**Kick-off: 100G QSFP28 active optical cable**

Data centres need a thin, ready-made link between switches and servers that are too far apart for copper. We will sell a fibre cable with a transceiver plug fixed on each end, in lengths from 10 to 50 m, and expect 100,000 cables a year. It is a mid-priced product bought by the hundred, so cost counts, but a dead link costs the customer more.

**Performance**
- 100 Gb/s each way, as four lanes of 25.78 Gb/s.
- 3.3 V from the host, at most 2.5 W an end.
- Case 0 to 70 °C. The host's heat sink rides on top of the plug. The light sources must stay below 85 °C.
- The host must still pass its radio emission limits.

**Fit, to SFF-8661 and SFF-8679**
- Nose 18.35 wide and 8.5 mm high. Stop face 4.2 mm behind the tip; shoulders for the cage's two side flaps 29.6 mm behind the stop face.
- Card edge 16.4 x 1.0 mm, 38 pads at 0.8 mm. It starts 2.5 mm ahead of the stop face, with its middle 2.75 mm above the underside.
- Anything under the card where it enters the connector: 15 mm wide at most, and 2 mm or more below the card's middle.
- The body may grow taller from 49 mm behind the stop face, to 15 mm overall, but no wider than the nose.

**Handling**
- Ports above, below and beside are full. A technician unlatches and withdraws the plug with one finger, without tools and with power on, at under 30 N.
- The finger's grip lies at least 50 mm behind the plug's body. The plug with its release is at most 175 mm long.
- The latch resets unaided.
- A 125 N pull on the cable must neither free the plug nor load the fibres.
- The cable is at most 3.5 mm thick, and the plug's exit must not let it bend tighter than 30 mm radius.

A failed cable is replaced whole.

The designer's answer:

Sizes are in mm. In a plug, x runs from the nose tip towards the cable, and z = 0 is the underside of the nose.

## What the brief works out to

- Two like plugs a cable make 200,000 plugs a year, which pays for dies and moulds.
- Three loads matter: 125 N on the cable, 30 N on the release, and 2.5 W of heat with only 15 K between the case and the light sources' limit.
- The stop face is at x = 4.2, the latch shoulders at 33.8 and the card's edge at 1.7.

## Decisions

**1. Split the body along its length.** A one-piece tube would need a core about 70 long. Even 1° of draft takes 70 x tan 1° = 1.2 from each face, or 2.4 of the 6.9 inside height. Two shells that meet at z = 4.6 need only short cores, and board, optics and cable anchor are simply laid in. Both are nickel-plated zinc die castings with a floor and roof about 0.8 thick.

**2. Make only the rear taller.** The cable boot's flange needs a groove 8.8 across, centred on the seam. It would reach z = 4.6 + 4.4 = 9.0 and break through an 8.5 body. From x = 53.7 the body therefore ramps up to z = 11.8 and down to −1.45. The release passes over the cable in the same height.

**3. Keep the lip out of the connector's way.** The lower shell's lip guards the card's underside. It is 14.8 wide and 0.65 thick, so its top lies 2.75 − 0.65 = 2.1 below the card's middle.

**4. Turn the light, not the fibres.** Lasers on a flat board shine upwards. Bending fibres down to them at 30 radius would need 30 of height in an 8.5 nose. A clear PPSU lens block turns the light at a 45° face instead. At an index of 1.64 total reflection starts at asin(1/1.64) = 37.6°, so the face needs no coating. Lenslets of 0.25 radius focus at 0.25/0.64 = 0.39, which sets their distance from lasers and fibres. Two posts locate a standard MT ferrule, and a spring clip holds it on.

**5. Hold the board by its notches.** Two bosses of the upper shell stand in notches of the board, with 0.09 to 0.15 of play along x. A slot just behind the card edge centres it with 0.1 a side. A soft pad lifts the board against six pegs, which fixes the card's height.

**6. Take heat out both ways.** The lens block covers the chips and the signal pairs run ahead of it, so the top of the board gets two pads of 7 x 2.8 beside the pairs. At 6 W/mK and squeezed to 0.75 they give 0.00075/(6 x 37.5e-6) = 3.3 K/W. Alone they would use 2.5 x 3.3 = 8 K of the 15. A pad of 16 x 10.6 under the board gives 0.74 K/W. Its heat crosses to the upper shell at the screwed bosses and the seam.

**7. Let the cable pull bypass everything delicate.** Yarn and jacket are crimped on a brass base, whose hexagon flange sits in a groove of both shells.
- The groove's walls are drafted by 6°, so the flange bears first along its top and bottom edges, each 4.0 long. How the zinc takes that is to be tested.
- The base's stem is weakest at 3.6 over a 2.5 bore, where 5.3 mm² sees 24 MPa. The spigot inside the jacket has only 1.9 mm²; even the whole pull would give 65 MPa there.
- The cage's flaps bear on shoulders cast in the shells. Each offers about 0.6 x 3.6, so 62.5/2.16 = 29 MPa if the flap covers it.

The fibres lie loose in the base and jacket; only the ferrule and its boot grip them.

**8. Unlatch by a straight pull.** A hinged bail that reaches 50 behind the body would sweep 50 upwards, into the port above. A flat strap needs no swing. It pulls a stainless slider, whose two arms run in the body's flanks. After 2 of travel a ramped finger on each arm has lifted the flap past the flat of its shoulder, onto a 30° chamfer that it rides off. The slider then meets the lower shell, and further pull draws the plug out.

**9. Reset with two small springs.** Each has 0.3 wire, 2.2 outside diameter and 14 active coils. With G = 70 GPa the rate is 70,000 x 0.3⁴/(8 x 1.9³ x 14) = 0.74 N/mm. From 11.8 free to 8.5 fitted the pair gives 4.9 N, and 7.8 N at full stroke. Solid length is 16 x 0.3 = 4.8, against 6.5 left. The tab's front bar stops the slider against the upper shell.

**10. Close the body electrically.** A conductive bead 0.65 high lies in a rebate 0.5 deep along each seam. A conductive O-ring of 1.0 cord, squeezed into 0.8, bonds the crimp base to both shells.

**11. Let the boot limit the bend.** Crossed slots 0.5 wide close on each other. Slots that close in the same plane are 6 apart, and the last is 2.63 from axis to surface, so they close at 6 x 2.63/0.5 = 32 radius. In a diagonal bend both sets close together, at 32/√2 = 23.

## Making 200,000 plugs a year

- **Shells:** zinc die casting, pulled straight up and down. Every channel opens towards the seam, so no side slides are needed. Only the upper shell is drilled and tapped.
- **Slider, ferrule clip:** progressive dies, so each has one thickness.
- **Pull tab:** PA6 V0, moulded onto the slider.
- **Boot:** TPE, moulded on a tapered pin.
- **Lens block:** precision moulding, parted on the optical axis, with a slide for posts and lenses.
- **Crimp base:** turned from 7 hexagon brass bar. **Crimp ring:** cold formed in ductile brass.
- **Springs:** coiled stainless wire with closed ends.
- **Board:** eight layers of low-loss laminate, with copper planes that also spread heat.
- **Pads and label:** die cut.
- **Bought:** two M2 x 10 and two M1.6 x 4 screws with locking patches, O-ring, driver and amplifier chips, laser and photodiode arrays, MT ferrule with its boot, and eight-fibre OM3 cable with a 3.0 jacket.

## Assembly, each end

1. Thread boot, crimp ring and crimp base with its O-ring onto the stripped cable; crimp.
2. Glue the fibres into the ferrule and its boot.
3. Bond chips and arrays to the board. Align the lens block with the lasers lit and glue it.
4. Push the lens posts into the ferrule and snap on the clip.
5. Tilt the slider, with its tab, onto the upper shell. Add springs and top pads.
6. Lay the board, crimp base and boot into the upper shell.
7. Give the lower shell its beads, pad and label, set it on, and drive four screws.
8. Test both ends together.

## Check against the brief

- **100 Gb/s:** to be tested, over 50 m of cable and with the case at 0 as well as 70 °C. 100GBASE-SR4 reaches 70 m on the same OM3 fibre, with error correction in the host.
- **2.5 W an end:** to be tested. I expect 2.2 W as the typical load.
- **Plugging with power on:** to be tested.
- **Light sources below 85 °C:** to be tested. I estimate 82 to 83 °C with the case at 70 °C, the thinnest margin in the design.
- **Radio emissions:** to be tested.
- **Nose:** met, 18.35 x 8.5. Draft narrows it to 18.19 at the underside.
- **Stop face, shoulders, card edge:** met in position and size, though the card can shift by 0.09 either way along x. That play and the parts' tolerances have yet to be added up against SFF-8661. The 38 pads are a matter for the board's layout, to be checked there.
- **Under the card:** met, 14.8 wide (15 at most) and 2.1 below (2 at least). The thin lip is a weak spot: a 20 N knock at its tip gives 20 x 6.0/(14.8 x 0.65²/6) = 115 MPa. Zinc yields at about 210, but the lip's root is drawn sharp: it needs a radius, then a drop test.
- **Rear of the body:** met. It grows from 49.5 behind the stop face (49 at least), to 13.25 high (15 at most), and is nowhere wider than the nose's 18.35.
- **Release under 30 N:** to be tested. The springs take 7.8 N; flaps and connector add to it.
- **Strength of the release at 30 N:** the strap sees 30/(10 x 0.8) = 4 MPa. The loop is to be tested; it suits a finger that fills it, not a hook, which would bend its thin rim. A slim finger comes close to a hook, so the rim must be worked out for one before release, and thickened if it would yield.
- **Grip 50 behind the body:** met, the finger hole starts 58.8 behind it.
- **Length:** met, 154 at rest and 156 pulled, of the 175 allowed.
- **Reset unaided:** 4.9 N remains at rest; to be tested in a cage.
- **125 N:** to be tested. The stresses worked out above are low, but the grip of the crimps and the bearing of the flange's edges need pull tests.
- **Cable 3.5 at most:** met, 3.0.
- **30 bend radius:** not met. Diagonally the slots close only at 23. In their own planes they close at 32, but that takes only 20 to 30° of bend. Beyond it the rubber yields and the cable can still bend sharply at the boot's tip. Before release the boot needs slots that hold 30 in every direction, over about 32 x π/2 = 50 of length, enough for a right-angle bend, then a bend test and a check that its tip leaves the finger room at the loop. The model below doesn't have this change yet: its boot still has the slots of decision 11.
- **Cost:** not costed.

design.py (build123d, millimetres) builds the pieces and their assembly, and ends with product, the parts list, where each made piece names the folder of its shop programs. Its other words: bodies: what moves as one, the first standing still; joins: how the copies of a body hold; joints: a tree, each at 0 in the pose drawn; stops: copies that meet at the end of a range; springs: their two ends; cables: drawn only; order: each copy with the way it comes from, and how far; show: about six seconds of the product at work; yearly: how many are made in a year; spec: the ratings, loads, sizes and flows of such a product; tools: tool points with their payload. Part 1 of 2:

FILE: design.py
"""100G QSFP28 active optical cable: two like plugs on a coil of fibre cable.
In a plug, x runs from the tip of the nose to the cable, and z = 0 is the underside of the nose."""
import math

from build123d import *


# The face that enters the cage: QSFP28, SFF-8661
WIDTH, HEIGHT = 18.35, 8.5
HALF = WIDTH / 2
STOP_X, STOP_DEPTH, NOSE_RAIL, NOSE_SLOPE = 4.2, 1.4, 0.9, 9.5
KEY_END, KEY_W = STOP_X + 16.7, 1.5
SIGHT_X, SIGHT_Y, SIGHT = 3.1, 6, 1.7  # two windows over the card's edge
LATCH_X = STOP_X + 29.6  # the shoulders that the cage's flaps bear on
LEAD_OUT, LEAD_ANGLE = 0.4, 30  # a chamfer on each shoulder, which a lifted flap rides off
CARD_X, CARD_Z, CARD_W, CARD_T, CARD_BEVEL = STOP_X - 2.5, 2.25, 16.4, 1.0, 0.3
MOUTH_X, MOUTH_Z = 8.5, 6
LIP_X, LIP_Y, LIP_T = STOP_X - 2, 7.4, 0.65  # the lip slides under the QSFP host connector, between its feet: 15 wide at most

# Shells
LENGTH, TOP = 72.7, 11.8
BOTTOM, SEAM = -1.45, 4.6
RAMP_X, CREST_X, BAR_X, BRIDGE_X = 53.7, 59, 61, 62.7
DRAFT, CORE_DRAFT, EDGE_R, ROOM_R = 1, 3, 0.4, 0.8
PLAY, RUN, CLEAR, PAST = 0.1, 0.15, 0.3, 1  # gaps a side: at rest, sliding, and where nothing may touch; how far a cut runs out
WALL, THICK_WALL, BULKHEAD, SILL_Z = 0.8, 1, 1.2, CARD_Z - CLEAR
RAMP_CORE_X, RAMP_CORE_Y, RAMP_CORE_Z = (56.5, 59.8), 3.8, 9.2
FRONT_Y, MID_Y, REAR_Y, ROOM_END = 7.4, 6.5, 4.4, 60.4  # half widths of the room inside
WALL_LINE = [(MOUTH_X + BULKHEAD, FRONT_Y), (29, FRONT_Y), (30.5, MID_Y), (50.5, MID_Y), (53.5, REAR_Y), (ROOM_END, REAR_Y)]
LEDGES, LEDGE_L, LEDGE_W, LEDGE_Z = [(13, FRONT_Y), (43.5, MID_Y)], 2, 0.9, CARD_Z - PLAY
PEGS = [*LEDGES, (35.4, MID_Y)]  # the last two pairs stand close beside the optics, so that the pads don't bow the board
SCREW_X, SCREW_Y, SCREW_D, SCREW_L, SCREW_HEAD, SCREW_HOLE = 68, 6.2, 2, 10, 4.5, (2.75, 2.2)
SOCKET_AF, SOCKET_DEPTH = 1.3, 0.9
BOSS_X, BOSS_Y, BOSS_D, NOTCH_D, SEAT_D = 25.2, 5.6, 3.2, 3.5, 5  # the front screws' bosses, which also locate the board
PAN_D, PAN_L, PAN_HEAD, PAN_H, PAN_CROWN, PAN_CROSS = 1.6, 4, 3.2, 1.3, (2, 0.7), (1.7, 0.4, 0.9)  # the front screws
PAN_Z, PAN_HOLE, PAN_WELL, PAN_DRILL, PAN_THREAD_Z, PAN_DRILL_Z = PAN_H + PLAY, 1.8, 3.6, 1.25, 6, 6.6
GASKET_X, GASKET_W, GASKET_H, GASKET_BEND, REBATE, REBATE_W, REBATE_OPEN_X = 10.5, 0.8, 0.65, 2, 0.5, 0.9, 41
PAD_T, PAD_GAP = 1, 0.75
PAD_X, PAD_L, PAD_W = 37, 16, 10.6  # under the board
TOP_PAD_X, TOP_PAD_Y, TOP_PAD_L, TOP_PAD_W = 30.8, 4.8, 7, 2.8  # on the board, at each side of the signal pairs
LABEL_X, LABEL_L, LABEL_W, LABEL_T, LABEL_SEAT, CUT_R = 40.5, 24, 13, 0.1, 0.15, 1

# Latch slider and springs
SHEET, BEND_R, STROKE, SWING = 0.5, 0.5, 2, 35  # SWING: the tilt at which it goes onto the upper shell
ARM_Z, ARM_H, FINGER_H, HEEL_X = 4.4, 5.6, 2, 69
TIP_X, RISE_X, ARM_X, DIP_X, JOG_X, DIP = 31.7, 33.8, 34.3, 35.9, 40, 0.9
CREST, CREST_RISE = 0.8, 0.15  # the crest slopes too, so that a cage's flap helps the slider home
TOOTH_L, TOOTH_H, TOOTH_LEAD = 1.2, 0.8, 15  # runs in a flared groove of the lower shell and keeps the arm from splaying
ARM_Y = HALF - PLAY - SHEET / 2
ARM_LINE = [(BRIDGE_X, ARM_Y), (JOG_X, ARM_Y), (DIP_X, ARM_Y - DIP), (RISE_X, ARM_Y - DIP), (TIP_X + CREST, ARM_Y - CREST_RISE), (TIP_X, ARM_Y)]
INNER_Y = ARM_Y - SHEET / 2
CHANNEL_Y, GUIDE_Y = INNER_Y - RUN, INNER_Y + SHEET - DIP + PLAY / 2
LUG_X, LUG_Y, LUG_H, LUG_SLOT, WINDOW_X = 55.6, 6.15, 2, 0.6, 52.4  # each lug covers the end of its spring
TONGUE_Y, TONGUE_W, TONGUE_X, TONGUE_L, TONGUE_ANGLE = 6, 3, BRIDGE_X - 0.35, 0.85, 45
SPRING_Y, SPRING_Z, SPRING_D, SPRING_WIRE, SPRING_L, SPRING_FREE, SPRING_COILS = 7.2, 4.8, 2.2, 0.3, 8.5, 11.8, 14
SPRING_END, POCKET_Y = LUG_X + SPRING_L, SPRING_Y - SPRING_D / 2 - RUN

# Pull tab: its origin is the middle of the bridge's front lower edge
TAB_AT = (BRIDGE_X, 0, TOP - SHEET)
STRAP_T, STRAP_W, ROOT_W, FLARE_L = 0.8, 10, 15.5, 8
SPREAD_L, SPREAD_END = 12, (2, 6.6)  # the strap spreads into the loop, ahead of its neck's centre
TAB_L, LOOP_R, NECK_R, LOOP_SPAN = 154 - BRIDGE_X, 9.1, 7.2, 7.3
RIM_W, RIM_UP, RIM_DOWN, GRIP_DOWN, GRIP_L, RIM_DRAFT = 1.1, 1, 0.5, 1.4, 14, 2
SEAT_Z = TOP - SHEET - STRAP_T - RUN

# Strain relief
FLANGE_X, FLANGE_T, FLANGE_AF, COLLAR_D, STEM_D, STEM_END = 61.8, 1.4, 7, 5, 4, 69.4
SPIGOT_D, SPIGOT_END, BORE, ENTRY_D, ENTRY_END = 2.1, 74, 1.4, 2.5, 66.4  # the spigot carries the jacket's crimp, so that the fibres stay free
GROOVES, GROOVE_X, GROOVE_PITCH, GROOVE_W, GROOVE_D, BREAK = 3, 66, 1.1, 0.6, 3.6, 0.2
GLAND_X, GLAND_W, CORD, SADDLE_D = 63.7, 1.3, 1, 5.6  # for a conductive O-ring, 4 x 1
RING_X, RING_END, RING_D, RING_NECK, RING_GRIP, RING_CONE = 65.6, 73.6, 4.8, 3.6, 2.8, 1
CHAMBER_Y, RIB_T, REAR_WALL, GROOVE_DRAFT = 4, 1.3, 1.4, 6
BOOT_X, BOOT_FLANGE, BOOT_NECK, BOOT_D, BOOT_TAPER_X, BOOT_END, BOOT_TIP = 69.6, 8.6, 6, 7, 85, 106, 4.4
SLOTS, SLOT_X, SLOT_PITCH, SLOT_W, SLOT_WEB = 5, 87, 3, 0.5, 1.6

# Board and optics
BOARD_END = 46
BOARD_TOP = CARD_Z + CARD_T
DIE_Y, DIE, ARRAY, SUBMOUNT = 1.75, (2, 2.5, 0.25), (0.3, 1, 0.15), (0.8, 1.6, 0.1)
LENS_X, LENS_END, LENS_W, LENS_WALL, LENS_FLOOR, LENS_R = 35.2, 42, 9.8, 1.1, 1, 0.5
AXIS_Z, MIRROR_X, FIBRE_PITCH, ARRAY_Y = 5.2, 39.6, 0.25, 1
CHANNELS = [side * (ARRAY_Y + (k - 1.5) * FIBRE_PITCH) for side in (1, -1) for k in range(4)]  # places 1 to 4 and 9 to 12 of the ferrule
SUBMOUNT_X = MIRROR_X + (SUBMOUNT[0] - ARRAY[0]) / 2 - PLAY  # each array sits at the front edge of its submount
DIE_X = SUBMOUNT_X - (SUBMOUNT[0] + DIE[0]) / 2 - PLAY  # and its chip stands against that edge, their tops level
WIRE_D, WIRE_SPAN = 0.025, 0.35  # gold wires straight from chip to array: a signal and a return for each channel
LENSLET_R, LENSLET_SAG, INDEX = 0.25, 0.03, 1.64
STAND_OFF = LENSLET_R / (INDEX - 1) + LENSLET_SAG
LENS_ROOM, LENS_RECESS = SUBMOUNT[2] + ARRAY[2] + STAND_OFF, (STAND_OFF, 3.4, 1)
BARB_X, BARB_L, BARB_W, BARB_H, BARB_LAND = 40.2, 1.6, 0.6, 1.4, 0.3
DRIVER_WATTS, AMPLIFIER_WATTS = 1.1, 0.9
MT_L, MT_W, MT_H, MT_PIN, MT_PITCH, MT_FLANGE = 8, 6.4, 2.5, 0.7, 4.6, (2, 7, 3)  # MT ferrule, IEC 61754-5
PIN_D, PIN_L = 0.698, 1.5  # MT guide pin, IEC 61754-5
SLEEVE, SLEEVE_IN, RIBBON, BUNDLE = (5, 3.8, 1.6), 2, (3.1, 0.3), (1, 0.5)  # the ribbon spans all twelve places
CLIP_T, CLIP_R, CLIP_X, CLIP_LOW, CLIP_HIGH, CLIP_PRELOAD, CLIP_FLAT, CLIP_BOW = 0.12, 1, 39.7, 3.6, 7.4, 0.4, 2.5, 0.8
CLIP_BACK, CLIP_Y = LENS_END + MT_L - CLIP_PRELOAD + CLIP_T / 2, LENS_W / 2 + PLAY / 2 + CLIP_T / 2
CLIP_WINDOW, CLIP_NOTCH = (BARB_L + 0.5, BARB_H + 0.4), (SLEEVE[1] + 0.4, SLEEVE[2] / 2 + 0.1)

CABLE_D = 3
PLUGS = [(-63.5, -221, 119), (66.5, -222, 64.5)]
LEADS = [[(-124.5, -100, 5), (-127.5, -65, 2.5), (-127, -32, 1.6)], [(127, -96, 6), (135, -60, 6.5), (131, -28, 9.5), (121, 5, 11)]]  # from each boot to the coil
COIL_R, COIL_PITCH, LAYER, CLIMB = 123.5, 3.5, 3.05, 0.25
LAYERS = [(4.75, 5.5), (4.75, 0.3), (3.5, 4), (1.5, 2)]  # turns, and how many pitches inside COIL_R they end
STRAYS = [(4.27, 0.25, -11), (0.6, 0.13, 4)]
TILT = math.degrees(math.atan2(-BOTTOM, CREST_X - LIP_X))
PLACES = [Pos(x, y) * Rot(Z=angle) * Rot(Y=-TILT) * Pos(-LIP_X, 0) for x, y, angle in PLUGS]
SIDES = (1, -1)


def lean(height, angle=DRAFT):
    return height * math.tan(math.radians(angle))


def both_sides(half):
    """A closed outline from its half at +y."""
    return [*half, *[(x, -y) for x, y in reversed(half)]]


def rect(x0, x1, y0, y1):
    return [(x0, y0), (x1, y0), (x1, y1), (x0, y1)]


def around(x, y, length, width):
    return rect(x - length / 2, x + length / 2, y - width / 2, y + width / 2)


def prism(outline, plane=Plane.XZ, reach=HALF + PAST):
    """An outline drawn out to both sides of its plane."""
    with BuildPart() as solid:
        with BuildSketch(plane):
            Polygon(*outline, align=None)
        extrude(amount=reach, both=True)
    return solid.part


def drafted(outline, z0, z1, draft=DRAFT, radius=0, floor=0):
    """An outline at z0, drawn to z1 and narrowing on the way; radius rounds its corners, floor the edges at z1."""
    with BuildPart() as solid:
        for z in (z0, z1):
            with BuildSketch(Plane.XY.offset(z)) as plan:
                Polygon(*outline, align=None)
                if radius:
                    fillet(plan.vertices(), radius)
                if draft and z == z1:
                    offset(amount=-lean(abs(z1 - z0), draft), kind=Kind.INTERSECTION)
        loft(ruled=True)
        if floor:
            fillet(solid.edges().filter_by_position(Axis.Z, z1 - 0.01, z1 + 0.01), floor)
    return solid.part


def pair(solid):
    return [solid, solid.mirror(Plane.XZ)]


def turned(profile):
    """A profile (x, radius) turned about the x axis."""
    with BuildPart() as solid:
        with BuildSketch():
            Polygon(*profile, align=None)
        revolve(axis=Axis.X)
    return solid.part


def upright(x, y, *steps):
    """A round body of steps (z, diameter), standing at x, y and at x, -y."""
    return pair(Pos(x, y) * Rot(Y=-90) * turned([(steps[0][0], 0), *[(z, d / 2) for z, d in steps], (steps[-1][0], 0)]))


def shell_blank(profile):
    """A side view across the plug's width; the flanks lean in from the seam."""
    with BuildPart() as blank:
        add(prism(profile))
        flank = [(HALF - lean(TOP), SEAM - TOP), (HALF, SEAM), (HALF - lean(TOP), SEAM + TOP)]
        add(prism([*flank, *[(-y, z) for y, z in reversed(flank)]], Plane.YZ, 2 * LENGTH), mode=Mode.INTERSECT)
        outer = [e for e in blank.edges() if abs(e.center().Y) > HALF - 1 and abs(e.tangent_at().X) > 0.5 and not PLAY < e.center().Z < HEIGHT - 1]
        fillet([e for e in outer if not math.isclose(e.center().Z, SEAT_Z)], EDGE_R)
    return blank.part


def shared_hollows(side):
    """What the core leaves in either shell (side 1: upper): latch channels, spring pockets, crimp groove and cable exit."""
    level = ARM_Z + side * (ARM_H / 2 + RUN)
    end, pocket_end = (BRIDGE_X, SPRING_END) if side > 0 else (HEEL_X + STROKE, SPRING_END + THICK_WALL + RUN)
    floor, run, out = CHANNEL_Y - DIP, STROKE + CLEAR, HALF + PAST
    shoulder = [(LATCH_X - lean(LEAD_OUT + PAST, 90 - LEAD_ANGLE), out), (LATCH_X, HALF - LEAD_OUT), (LATCH_X, floor)]
    channel = drafted([*shoulder, (DIP_X + run, floor), (JOG_X + run, CHANNEL_Y), (end, CHANNEL_Y), (end, out)], SEAM, level)
    finger = drafted(rect(TIP_X - CLEAR, LATCH_X + PAST, floor, out), SEAM, ARM_Z + side * (FINGER_H / 2 + RUN))
    pocket = drafted(rect(LUG_X - SHEET - LUG_SLOT, pocket_end, POCKET_Y, out), SEAM, SPRING_Z + side * (SPRING_D / 2 + RUN))
    deep = FLANGE_AF / 2 + PLAY
    with BuildPart() as groove:
        for height, width, length in ((0, 4 * deep / math.sqrt(3), FLANGE_T + 2 * PLAY + 2 * lean(deep, GROOVE_DRAFT)), (side * deep, 2 * deep / math.sqrt(3), FLANGE_T + 2 * PLAY)):
            with BuildSketch(Plane.XY.offset(SEAM + height)), Locations((FLANGE_X + FLANGE_T / 2, 0)):
                Rectangle(length, width)
        loft(ruled=True)
    rib, wall, rim = BOOT_X - PLAY, LENGTH - REAR_WALL, BOOT_FLANGE / 2 + PLAY  # the boot's flange lies between a rib and the rear wall
    chamber = drafted(rect(RING_X, rib - RIB_T, -CHAMBER_Y, CHAMBER_Y), SEAM, SEAT_Z - THICK_WALL if side > 0 else BOTTOM + THICK_WALL, CORE_DRAFT, ROOM_R, EDGE_R)
    saddle = turned([(ROOM_END - PAST, 0), (ROOM_END - PAST, SADDLE_D / 2), (rib - PLAY, SADDLE_D / 2), (rib, rim), (wall, rim),
                     (wall + PLAY, BOOT_NECK / 2), (LENGTH + PAST, BOOT_NECK / 2), (LENGTH + PAST, 0)])
    return [*pair(channel), *pair(finger), *pair(pocket), groove.part, chamber, Pos(Z=SEAM) * saddle]


def pedestal_outline(front, grow=0):
    """A heat pedestal of the upper shell: over a top pad, and on to the screw's boss."""
    return rect(front, TOP_PAD_X + TOP_PAD_L / 2 + CLEAR + grow / 2, TOP_PAD_Y - TOP_PAD_W / 2 - RUN - grow, HALF if grow else MID_Y - RUN)


def upper_hollows():
    """All that the core leaves in the upper shell."""
    rail, roof = HALF - NOSE_RAIL, HEIGHT - WALL
    with BuildPart() as room:
        add(drafted(both_sides(WALL_LINE), SEAM, roof, CORE_DRAFT, ROOM_R))
        add(pair(drafted(pedestal_outline(BOSS_X - NOTCH_D / 2 - CLEAR, CLEAR), roof, SEAM, CORE_DRAFT, ROOM_R)), mode=Mode.SUBTRACT)
        fillet(room.edges().group_by(Axis.Z)[-1], EDGE_R)
        add(drafted(rect(*RAMP_CORE_X, -RAMP_CORE_Y, RAMP_CORE_Y), roof, RAMP_CORE_Z, CORE_DRAFT, ROOM_R, EDGE_R))  # cores the ramp
        add(drafted(rect(MOUTH_X, KEY_END + THICK_WALL, rail - KEY_W - THICK_WALL, rail), roof, HEIGHT - STOP_DEPTH - WALL, CORE_DRAFT, ROOM_R, EDGE_R), mode=Mode.SUBTRACT)  # metal under the key slot
        for x, y in PEGS:  # ribs for the pegs
            add(pair(drafted(around(x, y, LEDGE_L + 2 * EDGE_R, 2 * (LEDGE_W + CLEAR)), roof, SEAM, CORE_DRAFT, EDGE_R)), mode=Mode.SUBTRACT)
    with BuildPart() as mouth:
        add(prism([(-PAST, MOUTH_Z), (MOUTH_X - lean(MOUTH_Z - SEAM), MOUTH_Z), (MOUTH_X, SEAM), (-PAST, SEAM)]))
        fillet(mouth.edges().filter_by(Axis.Y).group_by(Axis.Z)[-1].sort_by(Axis.X)[-1], EDGE_R)
    return [*shared_hollows(1), room.part, mouth.part]


def make_upper_shell(screw_hole=(SCREW_D, SCREW_D), drilled=True):
    """Die-cast cover: stop face, key slot and ramp; under its heat-sink face, two heat pedestals and the front screws' bosses."""
    profile = [(0, SEAM), (LENGTH, SEAM), (LENGTH - lean(SEAT_Z - SEAM), SEAT_Z), (BAR_X, SEAT_Z), (BAR_X, TOP), (CREST_X, TOP), (RAMP_X, HEIGHT), (STOP_X, HEIGHT),
               (0, HEIGHT - lean(STOP_X, NOSE_SLOPE))]
    rail, floor, guide = HALF - NOSE_RAIL, HEIGHT - STOP_DEPTH, FRONT_Y - CLEAR
    with BuildPart() as shell:
        add(shell_blank(profile))
        add(upper_hollows(), mode=Mode.SUBTRACT)
        add(drafted(rect(MOUTH_X, MOUTH_X + BULKHEAD, -guide - RUN, guide + RUN), SEAM, BOARD_TOP + CLEAR, CORE_DRAFT))  # bulkhead over the card
        add(pair(drafted(rect(BRIDGE_X - SHEET - PLAY, LENGTH + PAST, CHANNEL_Y - lean(SEAT_Z - SEAM), HALF + PAST), SEAT_Z, SEAM)), mode=Mode.SUBTRACT)  # room for the slider's cheeks
        for x, y in PEGS:  # pegs, against which the large thermal pad lifts the board
            add(pair(drafted(rect(x - LEDGE_L / 2, x + LEDGE_L / 2, y - LEDGE_W - PLAY, y - 2 * PLAY), SEAM, BOARD_TOP, CORE_DRAFT)))
        add(pair(drafted(pedestal_outline(BOSS_X), SEAM, BOARD_TOP + PAD_GAP, CORE_DRAFT)))
        add(upright(BOSS_X, BOSS_Y, (LEDGE_Z, BOSS_D), (SEAM, BOSS_D + 2 * lean(SEAM - LEDGE_Z, CORE_DRAFT))))
        add(pair(drafted(rect(SPRING_END, SPRING_END + THICK_WALL, POCKET_Y + PLAY, CHANNEL_Y - PLAY), SEAM, SPRING_Z - SPRING_D / 2)))  # the springs' rear seats
        add(drafted([(-PAST, -rail), (STOP_X, -rail), (STOP_X, rail - KEY_W), (KEY_END, rail - KEY_W), (KEY_END, rail), (-PAST, rail)], HEIGHT, floor), mode=Mode.SUBTRACT)  # stop recess and key slot
        add(pair(drafted(around(SIGHT_X, SIGHT_Y, SIGHT, SIGHT), floor, MOUTH_Z, CORE_DRAFT, EDGE_R)), mode=Mode.SUBTRACT)
        add(screw_pins(SEAT_Z, *screw_hole), mode=Mode.SUBTRACT)
        if drilled:
            add(upright(BOSS_X, BOSS_Y, (LEDGE_Z, PAN_D), (PAN_THREAD_Z, PAN_D), (PAN_THREAD_Z, PAN_DRILL), (PAN_DRILL_Z, PAN_DRILL)), mode=Mode.SUBTRACT)
    return shell.part


def screw_pins(z, outer_d, seam_d):
    """The two rear screw holes, from the face at z to the seam."""
    return upright(SCREW_X, SCREW_Y, (z, outer_d), (SEAM, seam_d))


def beside_wall(out, beyond=0):
    """A line so far outside the room's wall, from the bulkhead to the crimp flange."""
    return [(GASKET_X - beyond, FRONT_Y + out), *[(x + out / 3, y + out) for x, y in WALL_LINE[1:-1]], (FLANGE_X + FLANGE_T + beyond, REAR_Y + out)]

def lower_hollows():
    """All that the core leaves in the lower shell."""
    rail, guide = ARM_Z - ARM_H / 2 - RUN, FRONT_Y - CLEAR + PLAY + lean(SEAM - CARD_Z, CORE_DRAFT)
    with BuildPart() as room:
        add(drafted(both_sides(WALL_LINE), SEAM, WALL, CORE_DRAFT, ROOM_R, EDGE_R))
        add(upright(BOSS_X, BOSS_Y, (WALL, SEAT_D + 2 * lean(LEDGE_Z - WALL, CORE_DRAFT)), (LEDGE_Z, SEAT_D)), mode=Mode.SUBTRACT)  # seats for the bosses
    mouth = prism([(0, LIP_T), (MOUTH_X - lean(SEAM - LIP_T), LIP_T), (MOUTH_X, SEAM), (0, SEAM)])
    slot = drafted(rect(0, MOUTH_X + BULKHEAD + PAST, -guide, guide), SEAM, SILL_Z, CORE_DRAFT)  # centres the board just behind its card edge
    rebate = drafted(both_sides(beside_wall(REBATE_W, CLEAR)), SEAM, SEAM - REBATE, 0)
    land = drafted(rect(TIP_X - CLEAR, REBATE_OPEN_X, -HALF, HALF), SEAM, SEAM - REBATE, 0)  # beside the arms' dips the gasket has the wall's whole top
    inner, length = CHANNEL_Y - DIP + lean(SEAM - rail), TOOTH_L + STROKE
    flared = [(inner, rail), (inner, rail - TOOTH_H), (GUIDE_Y, rail - TOOTH_H), (GUIDE_Y + lean(TOOTH_H, TOOTH_LEAD), rail)]
    groove = prism(flared, Plane.YZ.offset(ARM_X + length / 2), length / 2 + CLEAR)
    return [*shared_hollows(-1), room.part, mouth, slot, rebate, land, *pair(groove)]


def make_lower_shell():
    """Die-cast base, with its holes cast: lip, board ledges, heat pedestal, gasket rebate and the slider's rear stop."""
    profile = [(LIP_X, 0), (RAMP_X, 0), (CREST_X, BOTTOM), (LENGTH - lean(SEAM - BOTTOM), BOTTOM), (LENGTH, SEAM), (LIP_X, SEAM)]
    with BuildPart() as shell:
        add(shell_blank(profile))
        add(lower_hollows(), mode=Mode.SUBTRACT)
        add(pair(drafted(rect(0, MOUTH_X - CLEAR, LIP_Y, HALF + PAST), -PAST, LIP_T, 0)), mode=Mode.SUBTRACT)  # narrows the lip
        for x, y in LEDGES:  # ledges under the board
            add(pair(drafted(rect(x - LEDGE_L / 2, x + LEDGE_L / 2, y - LEDGE_W - PLAY, y + CLEAR), WALL, LEDGE_Z, CORE_DRAFT)))
        add(drafted(rect(BOSS_X, BOARD_END, -FRONT_Y, FRONT_Y), WALL, CARD_Z - PAD_GAP, CORE_DRAFT))  # heat pedestal
        add(upright(BOSS_X, BOSS_Y, (0, PAN_WELL), (PAN_Z, PAN_WELL - 2 * lean(PAN_Z, CORE_DRAFT)), (PAN_Z, PAN_HOLE + PLAY), (LEDGE_Z, PAN_HOLE)), mode=Mode.SUBTRACT)
        add(drafted(around(LABEL_X, 0, LABEL_L + 2 * CLEAR, LABEL_W + 2 * CLEAR), 0, LABEL_SEAT, 0, CUT_R), mode=Mode.SUBTRACT)
        add(screw_pins(BOTTOM, *SCREW_HOLE), mode=Mode.SUBTRACT)
        with Locations(*[Pos(SCREW_X, side * SCREW_Y, BOTTOM) * Rot(X=180) for side in SIDES]):
            CounterSinkHole(SCREW_D / 2, SCREW_HEAD / 2, 2, 90)
    return shell.part


def strip(line, thickness, radius, plane, start, end):
    """Sheet bent along its middle line, with that inner radius, drawn from start to end off the plane."""
    with BuildPart() as solid:
        with BuildSketch(plane.offset(start)):
            with BuildLine():
                FilletPolyline(*line, radius=radius + thickness / 2)
            trace(line_width=thickness)
        extrude(amount=end - start, dir=plane.z_dir)
    return solid.part


def tongues():
    """Two tongues slope down from the bridge's front edge; the pull tab is moulded round them."""
    z, slope = TOP - SHEET / 2, Vector(-TONGUE_L, 0).rotate(Axis.Z, TONGUE_ANGLE)
    line = [(BRIDGE_X + PAST, z), (TONGUE_X, z), (TONGUE_X + slope.X, z + slope.Y)]
    return pair(strip(line, SHEET, BEND_R, Plane.XZ, TONGUE_Y - TONGUE_W / 2, TONGUE_Y + TONGUE_W / 2))


def make_latch_slider():
    """Stamped U: a bridge, and two arms that dip behind the latch shoulders and end in ramped fingers."""
    low, high, root = ARM_Z - ARM_H / 2, ARM_Z + ARM_H / 2, LUG_X + BEND_R
    with BuildPart() as arm:
        add(strip([(LENGTH, ARM_Y), *ARM_LINE[1:]], SHEET, BEND_R, Plane.XY, low - TOOTH_H, TOP - SHEET - BEND_R))
        with BuildSketch(Plane.XZ) as side:
            Polygon((0, ARM_Z - FINGER_H / 2), (ARM_X, ARM_Z - FINGER_H / 2), (ARM_X, low - TOOTH_H), (ARM_X + TOOTH_L, low - TOOTH_H), (ARM_X + TOOTH_L, low),
                    (HEEL_X, low), (HEEL_X, SEAM + CLEAR), (LENGTH, SEAM + CLEAR), (LENGTH, TOP),
                    (BRIDGE_X, TOP), (BRIDGE_X, high), (ARM_X, high), (ARM_X, ARM_Z + FINGER_H / 2), (0, ARM_Z + FINGER_H / 2), align=None)
            fillet(side.vertices().filter_by(lambda v: 0 < v.X < LENGTH and v.Y < TOP), SHEET / 2)
            with Locations((WINDOW_X, SPRING_Z)):
                Rectangle(root - WINDOW_X, LUG_H + 2 * LUG_SLOT, align=(Align.MIN, Align.CENTER), mode=Mode.SUBTRACT)
        extrude(amount=WIDTH, both=True, mode=Mode.INTERSECT)
        lug = [(root + 1, ARM_Y), (LUG_X - SHEET / 2, ARM_Y), (LUG_X - SHEET / 2, LUG_Y)]
        add(strip(lug, SHEET, BEND_R, Plane.XY, SPRING_Z - LUG_H / 2, SPRING_Z + LUG_H / 2))
    with BuildPart() as slider:
        add(strip([(-ARM_Y, high), (-ARM_Y, TOP - SHEET / 2), (ARM_Y, TOP - SHEET / 2), (ARM_Y, high)], SHEET, BEND_R, Plane.YZ, BRIDGE_X, LENGTH))
        add([*pair(arm.part), *tongues()])
    return slider.part


def loop_outline(inset=0):
    with BuildSketch(Plane.XY.offset(-STRAP_T)) as loop:
        neck, far = NECK_R - inset, LOOP_R - inset
        slant = math.degrees(math.asin((LOOP_R - NECK_R) / LOOP_SPAN))
        with BuildLine():
            near_arc = CenterArc((TAB_L - LOOP_R - LOOP_SPAN, 0), neck, 90 + slant, 180 - 2 * slant)
            far_arc = CenterArc((TAB_L - LOOP_R, 0), far, -90 - slant, 180 + 2 * slant)
            Line(near_arc @ 1, far_arc @ 0)
            Line(far_arc @ 1, near_arc @ 0)
        make_face()
    return loop.face()


def make_pull_tab():
    """Moulded on the slider: a bar ahead of the bridge, a plate under it, the strap and the finger loop."""
    inner, root, neck = INNER_Y, LENGTH - BRIDGE_X, TAB_L - LOOP_R - LOOP_SPAN
    with BuildPart() as rim:
        for height in (RIM_UP, -GRIP_DOWN):
            extrude(loop_outline(), amount=abs(height), dir=(0, 0, math.copysign(1, height)), taper=RIM_DRAFT)
        low = -STRAP_T - RIM_DOWN
        add(prism([(0, PAST), (0, low), (TAB_L - GRIP_L, low), (TAB_L, -STRAP_T - GRIP_DOWN + PLAY), (TAB_L, PAST)]), mode=Mode.INTERSECT)
    with BuildPart() as tab:
        with BuildSketch(Plane.XY.offset(-STRAP_T)):
            with BuildLine():
                Polyline((0, 0), (0, inner), (root, inner), (root, ROOT_W / 2))
                TangentArc((root + FLARE_L, STRAP_W / 2), (root, ROOT_W / 2), tangent=(-1, 0))
                Line((root + FLARE_L, STRAP_W / 2), (neck - SPREAD_L, STRAP_W / 2))
                spread = TangentArc((neck - SPREAD_L, STRAP_W / 2), (neck - SPREAD_END[0], SPREAD_END[1]), tangent=(1, 0))
                Line(spread @ 1, (neck - SPREAD_END[0], 0))
                mirror(about=Plane.XZ)
            make_face()
        extrude(amount=STRAP_T, dir=(0, 0, 1))
        fillet([e for e in tab.edges().group_by(Axis.Z)[-1] if abs(e.center().Y) > inner - PLAY], BEND_R)
        with BuildSketch(Plane.YZ) as bar:
            Polygon(*rect(-inner, inner, -STRAP_T, SHEET), align=None)
            fillet(bar.vertices().group_by(Axis.Y)[-1], BEND_R)
        extrude(amount=BRIDGE_X - BAR_X, dir=(-1, 0, 0))
        add(rim.part)
        add([finger_hole(), *[tongue.translate(-Vector(TAB_AT)) for tongue in tongues()]], mode=Mode.SUBTRACT)
    return tab.part


def finger_hole():
    with BuildPart() as hole:
        for height in (RIM_UP, -GRIP_DOWN):
            extrude(loop_outline(RIM_W), amount=abs(height), dir=(0, 0, math.copysign(1, height)), taper=-RIM_DRAFT)
    return hole.part


def make_return_spring():
    with BuildPart() as spring:
        with BuildSketch():
            Circle(SPRING_D / 2)
            Circle(SPRING_D / 2 - SPRING_WIRE, mode=Mode.SUBTRACT)
        extrude(amount=SPRING_L)
    return spring.part


def make_crimp_base():
    """A hexagon flange, which keys it in the shells; a collar for the O-ring, which stops the crimp ring; a grooved stem for the yarn; a spigot inside the jacket."""
    with BuildPart() as base:
        with BuildSketch(Plane.YZ.offset(FLANGE_X)):
            RegularPolygon(FLANGE_AF / 2, 6, major_radius=False)
        extrude(amount=FLANGE_T)
        add(turned([(FLANGE_X, 0), (FLANGE_X, COLLAR_D / 2), (RING_X, COLLAR_D / 2), (RING_X, STEM_D / 2), (STEM_END, STEM_D / 2),
                    (STEM_END + (STEM_D - SPIGOT_D) / 2, SPIGOT_D / 2), (SPIGOT_END, SPIGOT_D / 2), (SPIGOT_END, 0)]))
        add(turned(rect(GLAND_X, GLAND_X + GLAND_W, STEM_D / 2, COLLAR_D)), mode=Mode.SUBTRACT)
        for k in range(GROOVES):
            x = GROOVE_X + k * GROOVE_PITCH
            add(turned(rect(x, x + GROOVE_W, GROOVE_D / 2, STEM_D)), mode=Mode.SUBTRACT)
        add(turned([(FLANGE_X, 0), (FLANGE_X, ENTRY_D / 2 + BREAK), (FLANGE_X + BREAK, ENTRY_D / 2), (ENTRY_END, ENTRY_D / 2), (ENTRY_END + lean((ENTRY_D - BORE) / 2, 31), BORE / 2),
                    (SPIGOT_END - PLAY, BORE / 2), (SPIGOT_END, BORE / 2 + PLAY), (SPIGOT_END, 0)]), mode=Mode.SUBTRACT)
    return base.part


def ring_profile(outside, bore, neck, neck_bore):
    """(x, radius) round the wall of a stepped ring of those diameters."""
    cone = STEM_END + RING_CONE
    return [(RING_X, outside / 2), (STEM_END, outside / 2), (cone, neck / 2), (RING_END, neck / 2), (RING_END, neck_bore / 2), (cone, neck_bore / 2), (STEM_END, bore / 2), (RING_X, bore / 2)]


def make_crimp_ring():
    """Formed with its step, and drawn as crimped, a few tenths smaller: on the yarn over the stem, and on the jacket over the spigot."""
    return turned(ring_profile(RING_D, STEM_D, RING_NECK, RING_GRIP))


def boot_bore():
    """(x, radius): over the crimp ring, then tapering onto the jacket."""
    return [(BOOT_X, RING_D / 2), (STEM_END + RING_CONE + PLAY, RING_NECK / 2 + PLAY), (BOOT_END, CABLE_D / 2)]


def make_boot():
    """Its flange lies in a groove of the shells; crossed slots close on each other to limit the bend."""
    inside = LENGTH - REAR_WALL - PLAY
    with BuildPart() as boot:
        add(turned([*boot_bore(), (BOOT_END, BOOT_TIP / 2), (BOOT_TAPER_X, BOOT_D / 2), (LENGTH, BOOT_D / 2), (LENGTH, BOOT_NECK / 2),
                    (inside, BOOT_NECK / 2), (inside, BOOT_FLANGE / 2), (BOOT_X, BOOT_FLANGE / 2)]))
        for k in range(SLOTS):
            with Locations(*[Rot(X=90 * k + turn) * Pos(SLOT_X + k * SLOT_PITCH, 0, SLOT_WEB / 2) for turn in (0, 180)]):
                Box(SLOT_W, BOOT_D, BOOT_D, align=(Align.CENTER, Align.CENTER, Align.MIN), mode=Mode.SUBTRACT)
    return boot.part


def board_outline():
    front, mid, shoulder = FRONT_Y - CLEAR, MID_Y - CLEAR, MOUTH_X - CLEAR
    return both_sides([(CARD_X, CARD_W / 2 - CARD_BEVEL), (CARD_X + CARD_BEVEL, CARD_W / 2), (shoulder - 1, CARD_W / 2), (shoulder, front),
                       (WALL_LINE[1][0] - CLEAR, front), (WALL_LINE[2][0] - 2 * CLEAR, mid), (BOARD_END, mid)])


def make_circuit_board():
    """Card edge to SFF-8661: 16.4 x 1.0, bevelled on both faces and at its corners. Two notches take the upper shell's bosses."""
    with BuildPart() as board:
        with BuildSketch():
            Polygon(*board_outline(), align=None)
            with Locations(*[(BOSS_X, side * (BOSS_Y + PAST)) for side in SIDES]):
                SlotCenterToCenter(2 * PAST, NOTCH_D, rotation=90, mode=Mode.SUBTRACT)
        extrude(amount=CARD_T, dir=(0, 0, 1))
        bevel = CARD_X + CARD_BEVEL
        add(prism([(CARD_X, CARD_BEVEL), (bevel, 0), (LENGTH, 0), (LENGTH, CARD_T), (bevel, CARD_T), (CARD_X, CARD_T - CARD_BEVEL)]), mode=Mode.INTERSECT)
    return board.part


def lens_hollows():
    """The room for the dies underneath, and the well on top whose rear face is the 45 degree mirror."""
    y, top, floor = LENS_W / 2 - LENS_WALL, AXIS_Z + MT_H / 2, BOARD_TOP + LENS_ROOM + LENS_FLOOR
    room = drafted(rect(LENS_X + LENS_WALL, LENS_END - STAND_OFF - LENS_WALL, -y, y), BOARD_TOP, BOARD_TOP + LENS_ROOM, CORE_DRAFT, LENS_R, CLEAR)
    with BuildPart() as well:
        add(drafted(rect(LENS_X + LENS_WALL, LENS_END, -y, y), top, floor, CORE_DRAFT, ROOM_R, EDGE_R))
        add(prism([(LENS_X, floor), (MIRROR_X + floor - AXIS_Z, floor), (MIRROR_X + top - AXIS_Z, top), (LENS_X, top)]), mode=Mode.INTERSECT)
    return room, well.part


def make_lens_block():
    """Turns eight beams between the dies and the fibres. Its posts fit an MT ferrule: 0.7 at 4.6."""
    y = LENS_W / 2
    with BuildPart() as lens:
        for z in (BOARD_TOP, AXIS_Z + MT_H / 2):
            add(drafted(rect(LENS_X, LENS_END + PAST, -y, y), AXIS_Z, z, DRAFT, LENS_R))
        split(bisect_by=Plane.YZ.offset(LENS_END), keep=Keep.BOTTOM)
        add(list(lens_hollows()), mode=Mode.SUBTRACT)
        add(pair(prism([(BARB_X, y - PLAY), (BARB_X, y + BARB_W), (BARB_X + BARB_LAND, y + BARB_W), (BARB_X + BARB_L, y), (BARB_X + BARB_L, y - PLAY)], Plane.XY.offset(AXIS_Z), BARB_H / 2)))
        with Locations((LENS_END, 0, AXIS_Z)):
            Box(*LENS_RECESS, align=(Align.MAX, Align.CENTER, Align.CENTER), mode=Mode.SUBTRACT)
        with Locations(*[Pos(LENS_END - STAND_OFF, lane, AXIS_Z) * Rot(Y=90) for lane in CHANNELS], *[Pos(MIRROR_X, lane, BOARD_TOP + LENS_ROOM) * Rot(X=180) for lane in CHANNELS]):
            Sphere(LENSLET_R, arc_size1=math.degrees(math.asin(1 - LENSLET_SAG / LENSLET_R)), align=(Align.CENTER, Align.CENTER, Align.MIN))
        post = turned([(0, 0), (0, PIN_D / 2), (PIN_L - BREAK, PIN_D / 2), (PIN_L, PIN_D / 2 - PLAY), (PIN_L, 0)])
        with Locations(*[(LENS_END, side * MT_PITCH / 2, AXIS_Z) for side in SIDES]):
            add(post)
    return lens.part


def make_ferrule_clip():
    """Its windows snap over the lens block's barbs; its bowed back, drawn free, presses the ferrule onto the lens block with about 5 N."""
    with BuildPart() as clip:
        add(strip(both_sides([(CLIP_X, CLIP_Y), (CLIP_BACK + CLIP_BOW, CLIP_Y), (CLIP_BACK, CLIP_FLAT)]), CLIP_T, CLIP_R, Plane.XY, CLIP_LOW, CLIP_HIGH))
        with BuildSketch(Plane.XZ), Locations((BARB_X + CLIP_WINDOW[0] / 2, AXIS_Z)):
            RectangleRounded(*CLIP_WINDOW, CLIP_T / 2)
        extrude(amount=LENS_W, both=True, mode=Mode.SUBTRACT)
        with BuildSketch(Plane.YZ.offset(CLIP_BACK)), Locations((0, AXIS_Z + CLIP_NOTCH[1])):
            RectangleRounded(CLIP_NOTCH[0], CLIP_HIGH, CLIP_T, align=(Align.CENTER, Align.MAX))
        extrude(amount=1, both=True, mode=Mode.SUBTRACT)
    return clip.part


def make_mt_ferrule():
    with BuildPart() as ferrule:
        Box(MT_L, MT_W, MT_H, align=(Align.MIN, Align.CENTER, Align.CENTER))
        with Locations((MT_L, 0)):
            Box(*MT_FLANGE, align=(Align.MAX, Align.CENTER, Align.CENTER))
            Box(2 * SLEEVE_IN, *SLEEVE[1:], mode=Mode.SUBTRACT)
        with BuildSketch(Plane.YZ), GridLocations(MT_PITCH, 0, 2, 1):
            Circle(MT_PIN / 2)
        extrude(amount=MT_L, mode=Mode.SUBTRACT)
    return ferrule.part


def make_ferrule_boot():
    with BuildPart() as sleeve:
        with BuildSketch(Plane.YZ):
            Rectangle(*SLEEVE[1:])
            Rectangle(*RIBBON, mode=Mode.SUBTRACT)
        extrude(amount=SLEEVE[0])
    return sleeve.part


def make_chip():
    with BuildPart() as chip:
        Box(*DIE, align=(Align.CENTER, Align.CENTER, Align.MIN))
    return chip.part


def make_array():
    """Four lasers or photodiodes in a row, on a ceramic submount."""
    with BuildPart() as array:
        with Locations((SUBMOUNT_X - MIRROR_X, 0)):
            Box(*SUBMOUNT, align=(Align.CENTER, Align.CENTER, Align.MIN))
        with Locations((0, 0, SUBMOUNT[2])):
            Box(*ARRAY, align=(Align.CENTER, Align.CENTER, Align.MIN))
    return array.part


def flat_piece(length, width, thickness):
    with BuildPart() as piece:
        with BuildSketch():
            RectangleRounded(length, width, CUT_R)
        extrude(amount=thickness)
    return piece.part


def make_thermal_pad():
    return flat_piece(PAD_L, PAD_W, PAD_T)


def make_top_pad():
    return flat_piece(TOP_PAD_L, TOP_PAD_W, PAD_T)


def make_label():
    return flat_piece(LABEL_L, LABEL_W, LABEL_T)


def make_seam_gasket(side=1):
    """A dispensed bead, D-shaped and wider than high, drawn free."""
    line = [(x, side * y) for x, y in beside_wall(REBATE_W / 2)]
    with BuildPart() as bead:
        with BuildLine() as path:
            FilletPolyline(*line, radius=GASKET_BEND)
        with BuildSketch(Plane.YZ.offset(GASKET_X)), Locations((line[0][1], 0)):
            Ellipse(GASKET_W / 2, GASKET_H)
            split(bisect_by=Plane.XZ, keep=Keep.BOTTOM)
        sweep(path=path.line)
    return bead.part


def make_o_ring():
    with BuildPart() as ring:
        Torus((STEM_D + CORD) / 2, CORD / 2)
    return ring.part

def make_screw():
    """ISO 10642, along -z from the top of its head."""
    cone = (SCREW_HEAD - SCREW_D) / 2
    with BuildPart() as screw:
        add(Rot(Y=90) * turned([(0, 0), (0, SCREW_HEAD / 2), (cone, SCREW_D / 2), (SCREW_L - BREAK, SCREW_D / 2), (SCREW_L, SCREW_D / 2 - BREAK), (SCREW_L, 0)]))
        with BuildSketch():
            RegularPolygon(SOCKET_AF / 2, 6, major_radius=False)
        extrude(amount=-SOCKET_DEPTH, mode=Mode.SUBTRACT)
    return screw.part


def make_front_screw():
    """ISO 7045, along -z from the underside of its head."""
    with BuildPart() as screw:
        add(Rot(Y=90) * turned([(-PAN_H, 0), (-PAN_H, PAN_CROWN[0] / 2), (PAN_CROWN[1] - PAN_H, PAN_HEAD / 2), (0, PAN_HEAD / 2), (0, PAN_D / 2),
                                (PAN_L - BREAK, PAN_D / 2), (PAN_L, PAN_D / 2 - BREAK), (PAN_L, 0)]))
        with Locations(*[Pos(Z=PAN_H) * Rot(Z=turn) for turn in (0, 90)]):
            Box(*PAN_CROSS, align=(Align.CENTER, Align.CENTER, Align.MAX), mode=Mode.SUBTRACT)
    return screw.part


def make_cable_end():
    """The length of jacket that lies in a plug; it is pushed over the crimp base's spigot."""
    # The yarn comes out of it and lies under the crimp ring
    return turned(rect(STEM_END + RING_CONE, BOOT_END, SPIGOT_D / 2, CABLE_D / 2))


def make_fibres(steps=6):
    """The cable's eight fibres: a ribbon in the ferrule's boot, gathered into two rows at a radius of 40 or more.
    Behind the ferrule nothing grips them: they lie loose in crimp base and jacket, with length to spare, and slide there when board or cable moves."""
    # They run on, in two groups of four, to the ferrule's face
    free = LENS_END + MT_L - SLEEVE_IN + SLEEVE[0]
    with BuildPart() as fibres:
        for k in range(steps + 1):
            share = math.sin(math.pi / 2 * k / steps) ** 2
            with BuildSketch(Plane.YZ.offset(free + (STEM_END - free) * k / steps)), Locations((0, AXIS_Z + (SEAM - AXIS_Z) * share)):
                Rectangle(*[a + (b - a) * share for a, b in zip(RIBBON, BUNDLE)])
        loft()
        ends = fibres.faces().sort_by(Axis.X)
        extrude(ends[0], SLEEVE[0])
        extrude(ends[-1], BOOT_END - STEM_END)
    return fibres.part


def at(plug, x, y=0, z=0):
    """A point of a plug, in the product's frame."""
    return (PLACES[plug] * Pos(x, y, z)).position


def way(plug, x=0, y=0, z=0):
    """A direction of a plug, in the product's frame."""
    return at(plug, x, y, z) - at(plug, 0)


def coil_points(steps=12):
    """Clockwise from the left; each layer is a flat spiral that climbs onto the one before."""
    points, done, first = [], 0, 0
    for level, (turns, last) in enumerate(LAYERS):
        for k in range(round(turns * steps)):
            t = k / steps
            radius = COIL_R - COIL_PITCH * (first + (last - first) * t / turns)
            radius += sum(out * math.cos(math.pi / 2 * (done + t - where) / span) ** 2 for where, span, out in STRAYS if abs(done + t - where) < span)
            climb = math.sin(math.pi / 2 * min(t / CLIMB, 1)) ** 2 if level else 1
            angle = math.pi - 2 * math.pi * (done + t)
            points.append((radius * math.cos(angle), radius * math.sin(angle), CABLE_D / 2 + LAYER * (level - 1 + climb)))
        done, first = done + turns, last
    return points


def cable_run():
    """From boot to boot: each point with the way that the cable runs there."""
    points = [Vector(p) for p in (at(0, BOOT_END, 0, SEAM), *LEADS[0], *coil_points(), *reversed(LEADS[1]), at(1, BOOT_END, 0, SEAM))]
    ways = [((b - a).normalized() + (c - b).normalized()).normalized() for a, b, c in zip(points, points[1:], points[2:])]
    return [["frame", point, heading] for point, heading in zip(points, [way(0, 1), *ways, way(1, -1)])]


if __name__ == "__main__":
    upper, lower, slider, tab, spring = make_upper_shell(), make_lower_shell(), make_latch_slider(), make_pull_tab(), make_return_spring()
    base, ring, boot, board, lens, clip = make_crimp_base(), make_crimp_ring(), make_boot(), make_circuit_board(), make_lens_block(), make_ferrule_clip()
    ferrule, sleeve, pad, top_pad, label, screw = make_mt_ferrule(), make_ferrule_boot(), make_thermal_pad(), make_top_pad(), make_label(), make_screw()
    die, array, cable_end, fibres, front_screw, o_ring = make_chip(), make_array(), make_cable_end(), make_fibres(), make_front_screw(), make_o_ring()
    gasket, other_gasket = (make_seam_gasket(side) for side in SIDES)
    assembly = Compound(children=[
        *[p * lower for p in PLACES],  # Lower shell
        *[p * upper for p in PLACES],  # Upper shell
        *[p * slider for p in PLACES],  # Latch slider
        *[p * Pos(TAB_AT) * tab for p in PLACES],  # Pull tab
        *[p * Pos(LUG_X, side * SPRING_Y, SPRING_Z) * Rot(Y=90) * spring for p in PLACES for side in SIDES],  # Return spring
        *[p * Pos(SCREW_X, side * SCREW_Y, BOTTOM) * Rot(X=180) * screw for p in PLACES for side in SIDES],  # Screw
        *[p * Pos(BOSS_X, side * BOSS_Y, PAN_Z) * Rot(X=180) * front_screw for p in PLACES for side in SIDES],  # Front screw
        *[p * Pos(Z=SEAM) * base for p in PLACES],  # Crimp base
        *[p * Pos(Z=SEAM) * ring for p in PLACES],  # Crimp ring
        *[p * Pos(GLAND_X + GLAND_W / 2, 0, SEAM) * Rot(Y=90) * o_ring for p in PLACES],  # O-ring
        *[p * Pos(Z=SEAM) * boot for p in PLACES],  # Boot
        *[p * Pos(Z=CARD_Z) * board for p in PLACES],  # Circuit board
        *[p * Pos(DIE_X, -DIE_Y, BOARD_TOP) * die for p in PLACES],  # Driver chip
        *[p * Pos(DIE_X, DIE_Y, BOARD_TOP) * die for p in PLACES],  # Amplifier chip
        *[p * Pos(MIRROR_X, -ARRAY_Y, BOARD_TOP) * array for p in PLACES],  # Laser array
        *[p * Pos(MIRROR_X, ARRAY_Y, BOARD_TOP) * array for p in PLACES],
        *[p * lens for p in PLACES],  # Lens block
        *[p * Pos(LENS_END, 0, AXIS_Z) * ferrule for p in PLACES],  # MT ferrule
        *[p * Pos(LENS_END + MT_L - SLEEVE_IN, 0, AXIS_Z) * sleeve for p in PLACES],  # Ferrule boot
        *[p * clip for p in PLACES],  # Ferrule clip
        *[p * Pos(PAD_X, 0, CARD_Z - PAD_GAP) * pad for p in PLACES],  # Thermal pad
        *[p * Pos(TOP_PAD_X, side * TOP_PAD_Y, BOARD_TOP + PAD_GAP - PAD_T) * top_pad for p in PLACES for side in SIDES],  # Top thermal pad
        *[p * Pos(Z=SEAM - REBATE) * gasket for p in PLACES],  # Seam gasket
        *[p * Pos(Z=SEAM - REBATE) * other_gasket for p in PLACES],  # Mirrored seam gasket
        *[p * Pos(LABEL_X, 0, LABEL_SEAT - LABEL_T) * label for p in PLACES],  # Label
        *[p * Pos(Z=SEAM) * cable_end for p in PLACES],  # Cable end
        *[p * fibres for p in PLACES],  # Fibres
    ])


def made(folder, material, finish, **more):
    return {"folder": folder, "material": material, "finish": finish, **more}


def copies(plug, *names):
    return [f"{name}-{plug + 1}" for name in names]


def twins(plug, name):
    return [f"{name}-{2 * plug + k}" for k in (1, 2)]


def plug_joins(plug):
    rows = [("Pull tab", "Latch slider", "overmould"), ("Crimp ring", "Crimp base", "crimp"), ("Crimp ring", "Cable end", "crimp"),
            ("Ferrule clip", "Lens block", "snap"), ("Ferrule boot", "MT ferrule", "glue"), ("Label", "Lower shell", "glue"),
            ("Lens block", "Circuit board", "glue"),  # aligned on a test ferrule with the lasers lit, then tacked
            ("Ferrule boot", "Fibres", "glue"),  # the fibres are potted in the ferrule itself too
            ("Thermal pad", "Lower shell", "glue"),  # the pads cling by their own tack until the board squeezes them
            *[(bead, "Lower shell", "glue") for bead in BEADS],
            *[(chip, "Circuit board", "glue") for chip in CHIPS]]  # silver epoxy; aluminium wedge bonds, which ENIG takes, lead from each chip to the board's pads
    return [*[[*copies(plug, a, b), how] for a, b, how in rows],
            *[[pad, *copies(plug, "Upper shell"), "glue"] for pad in twins(plug, "Top thermal pad")]]


def bond_wires(plug):
    """Two gold wires for each channel, from the chip's rear edge to the array's front edge."""
    x, z = MIRROR_X - ARRAY[0] / 3, BOARD_TOP + DIE[2]
    return [{"d": WIRE_D, "finish": "gold", "through": [["frame", at(plug, x - WIRE_SPAN, y, z), way(plug, 1, 0, 1)], ["frame", at(plug, x, y, z), way(plug, 1, 0, -1)]]}
            for y in [lane + side * FIBRE_PITCH / 4 for lane in CHANNELS for side in SIDES]]
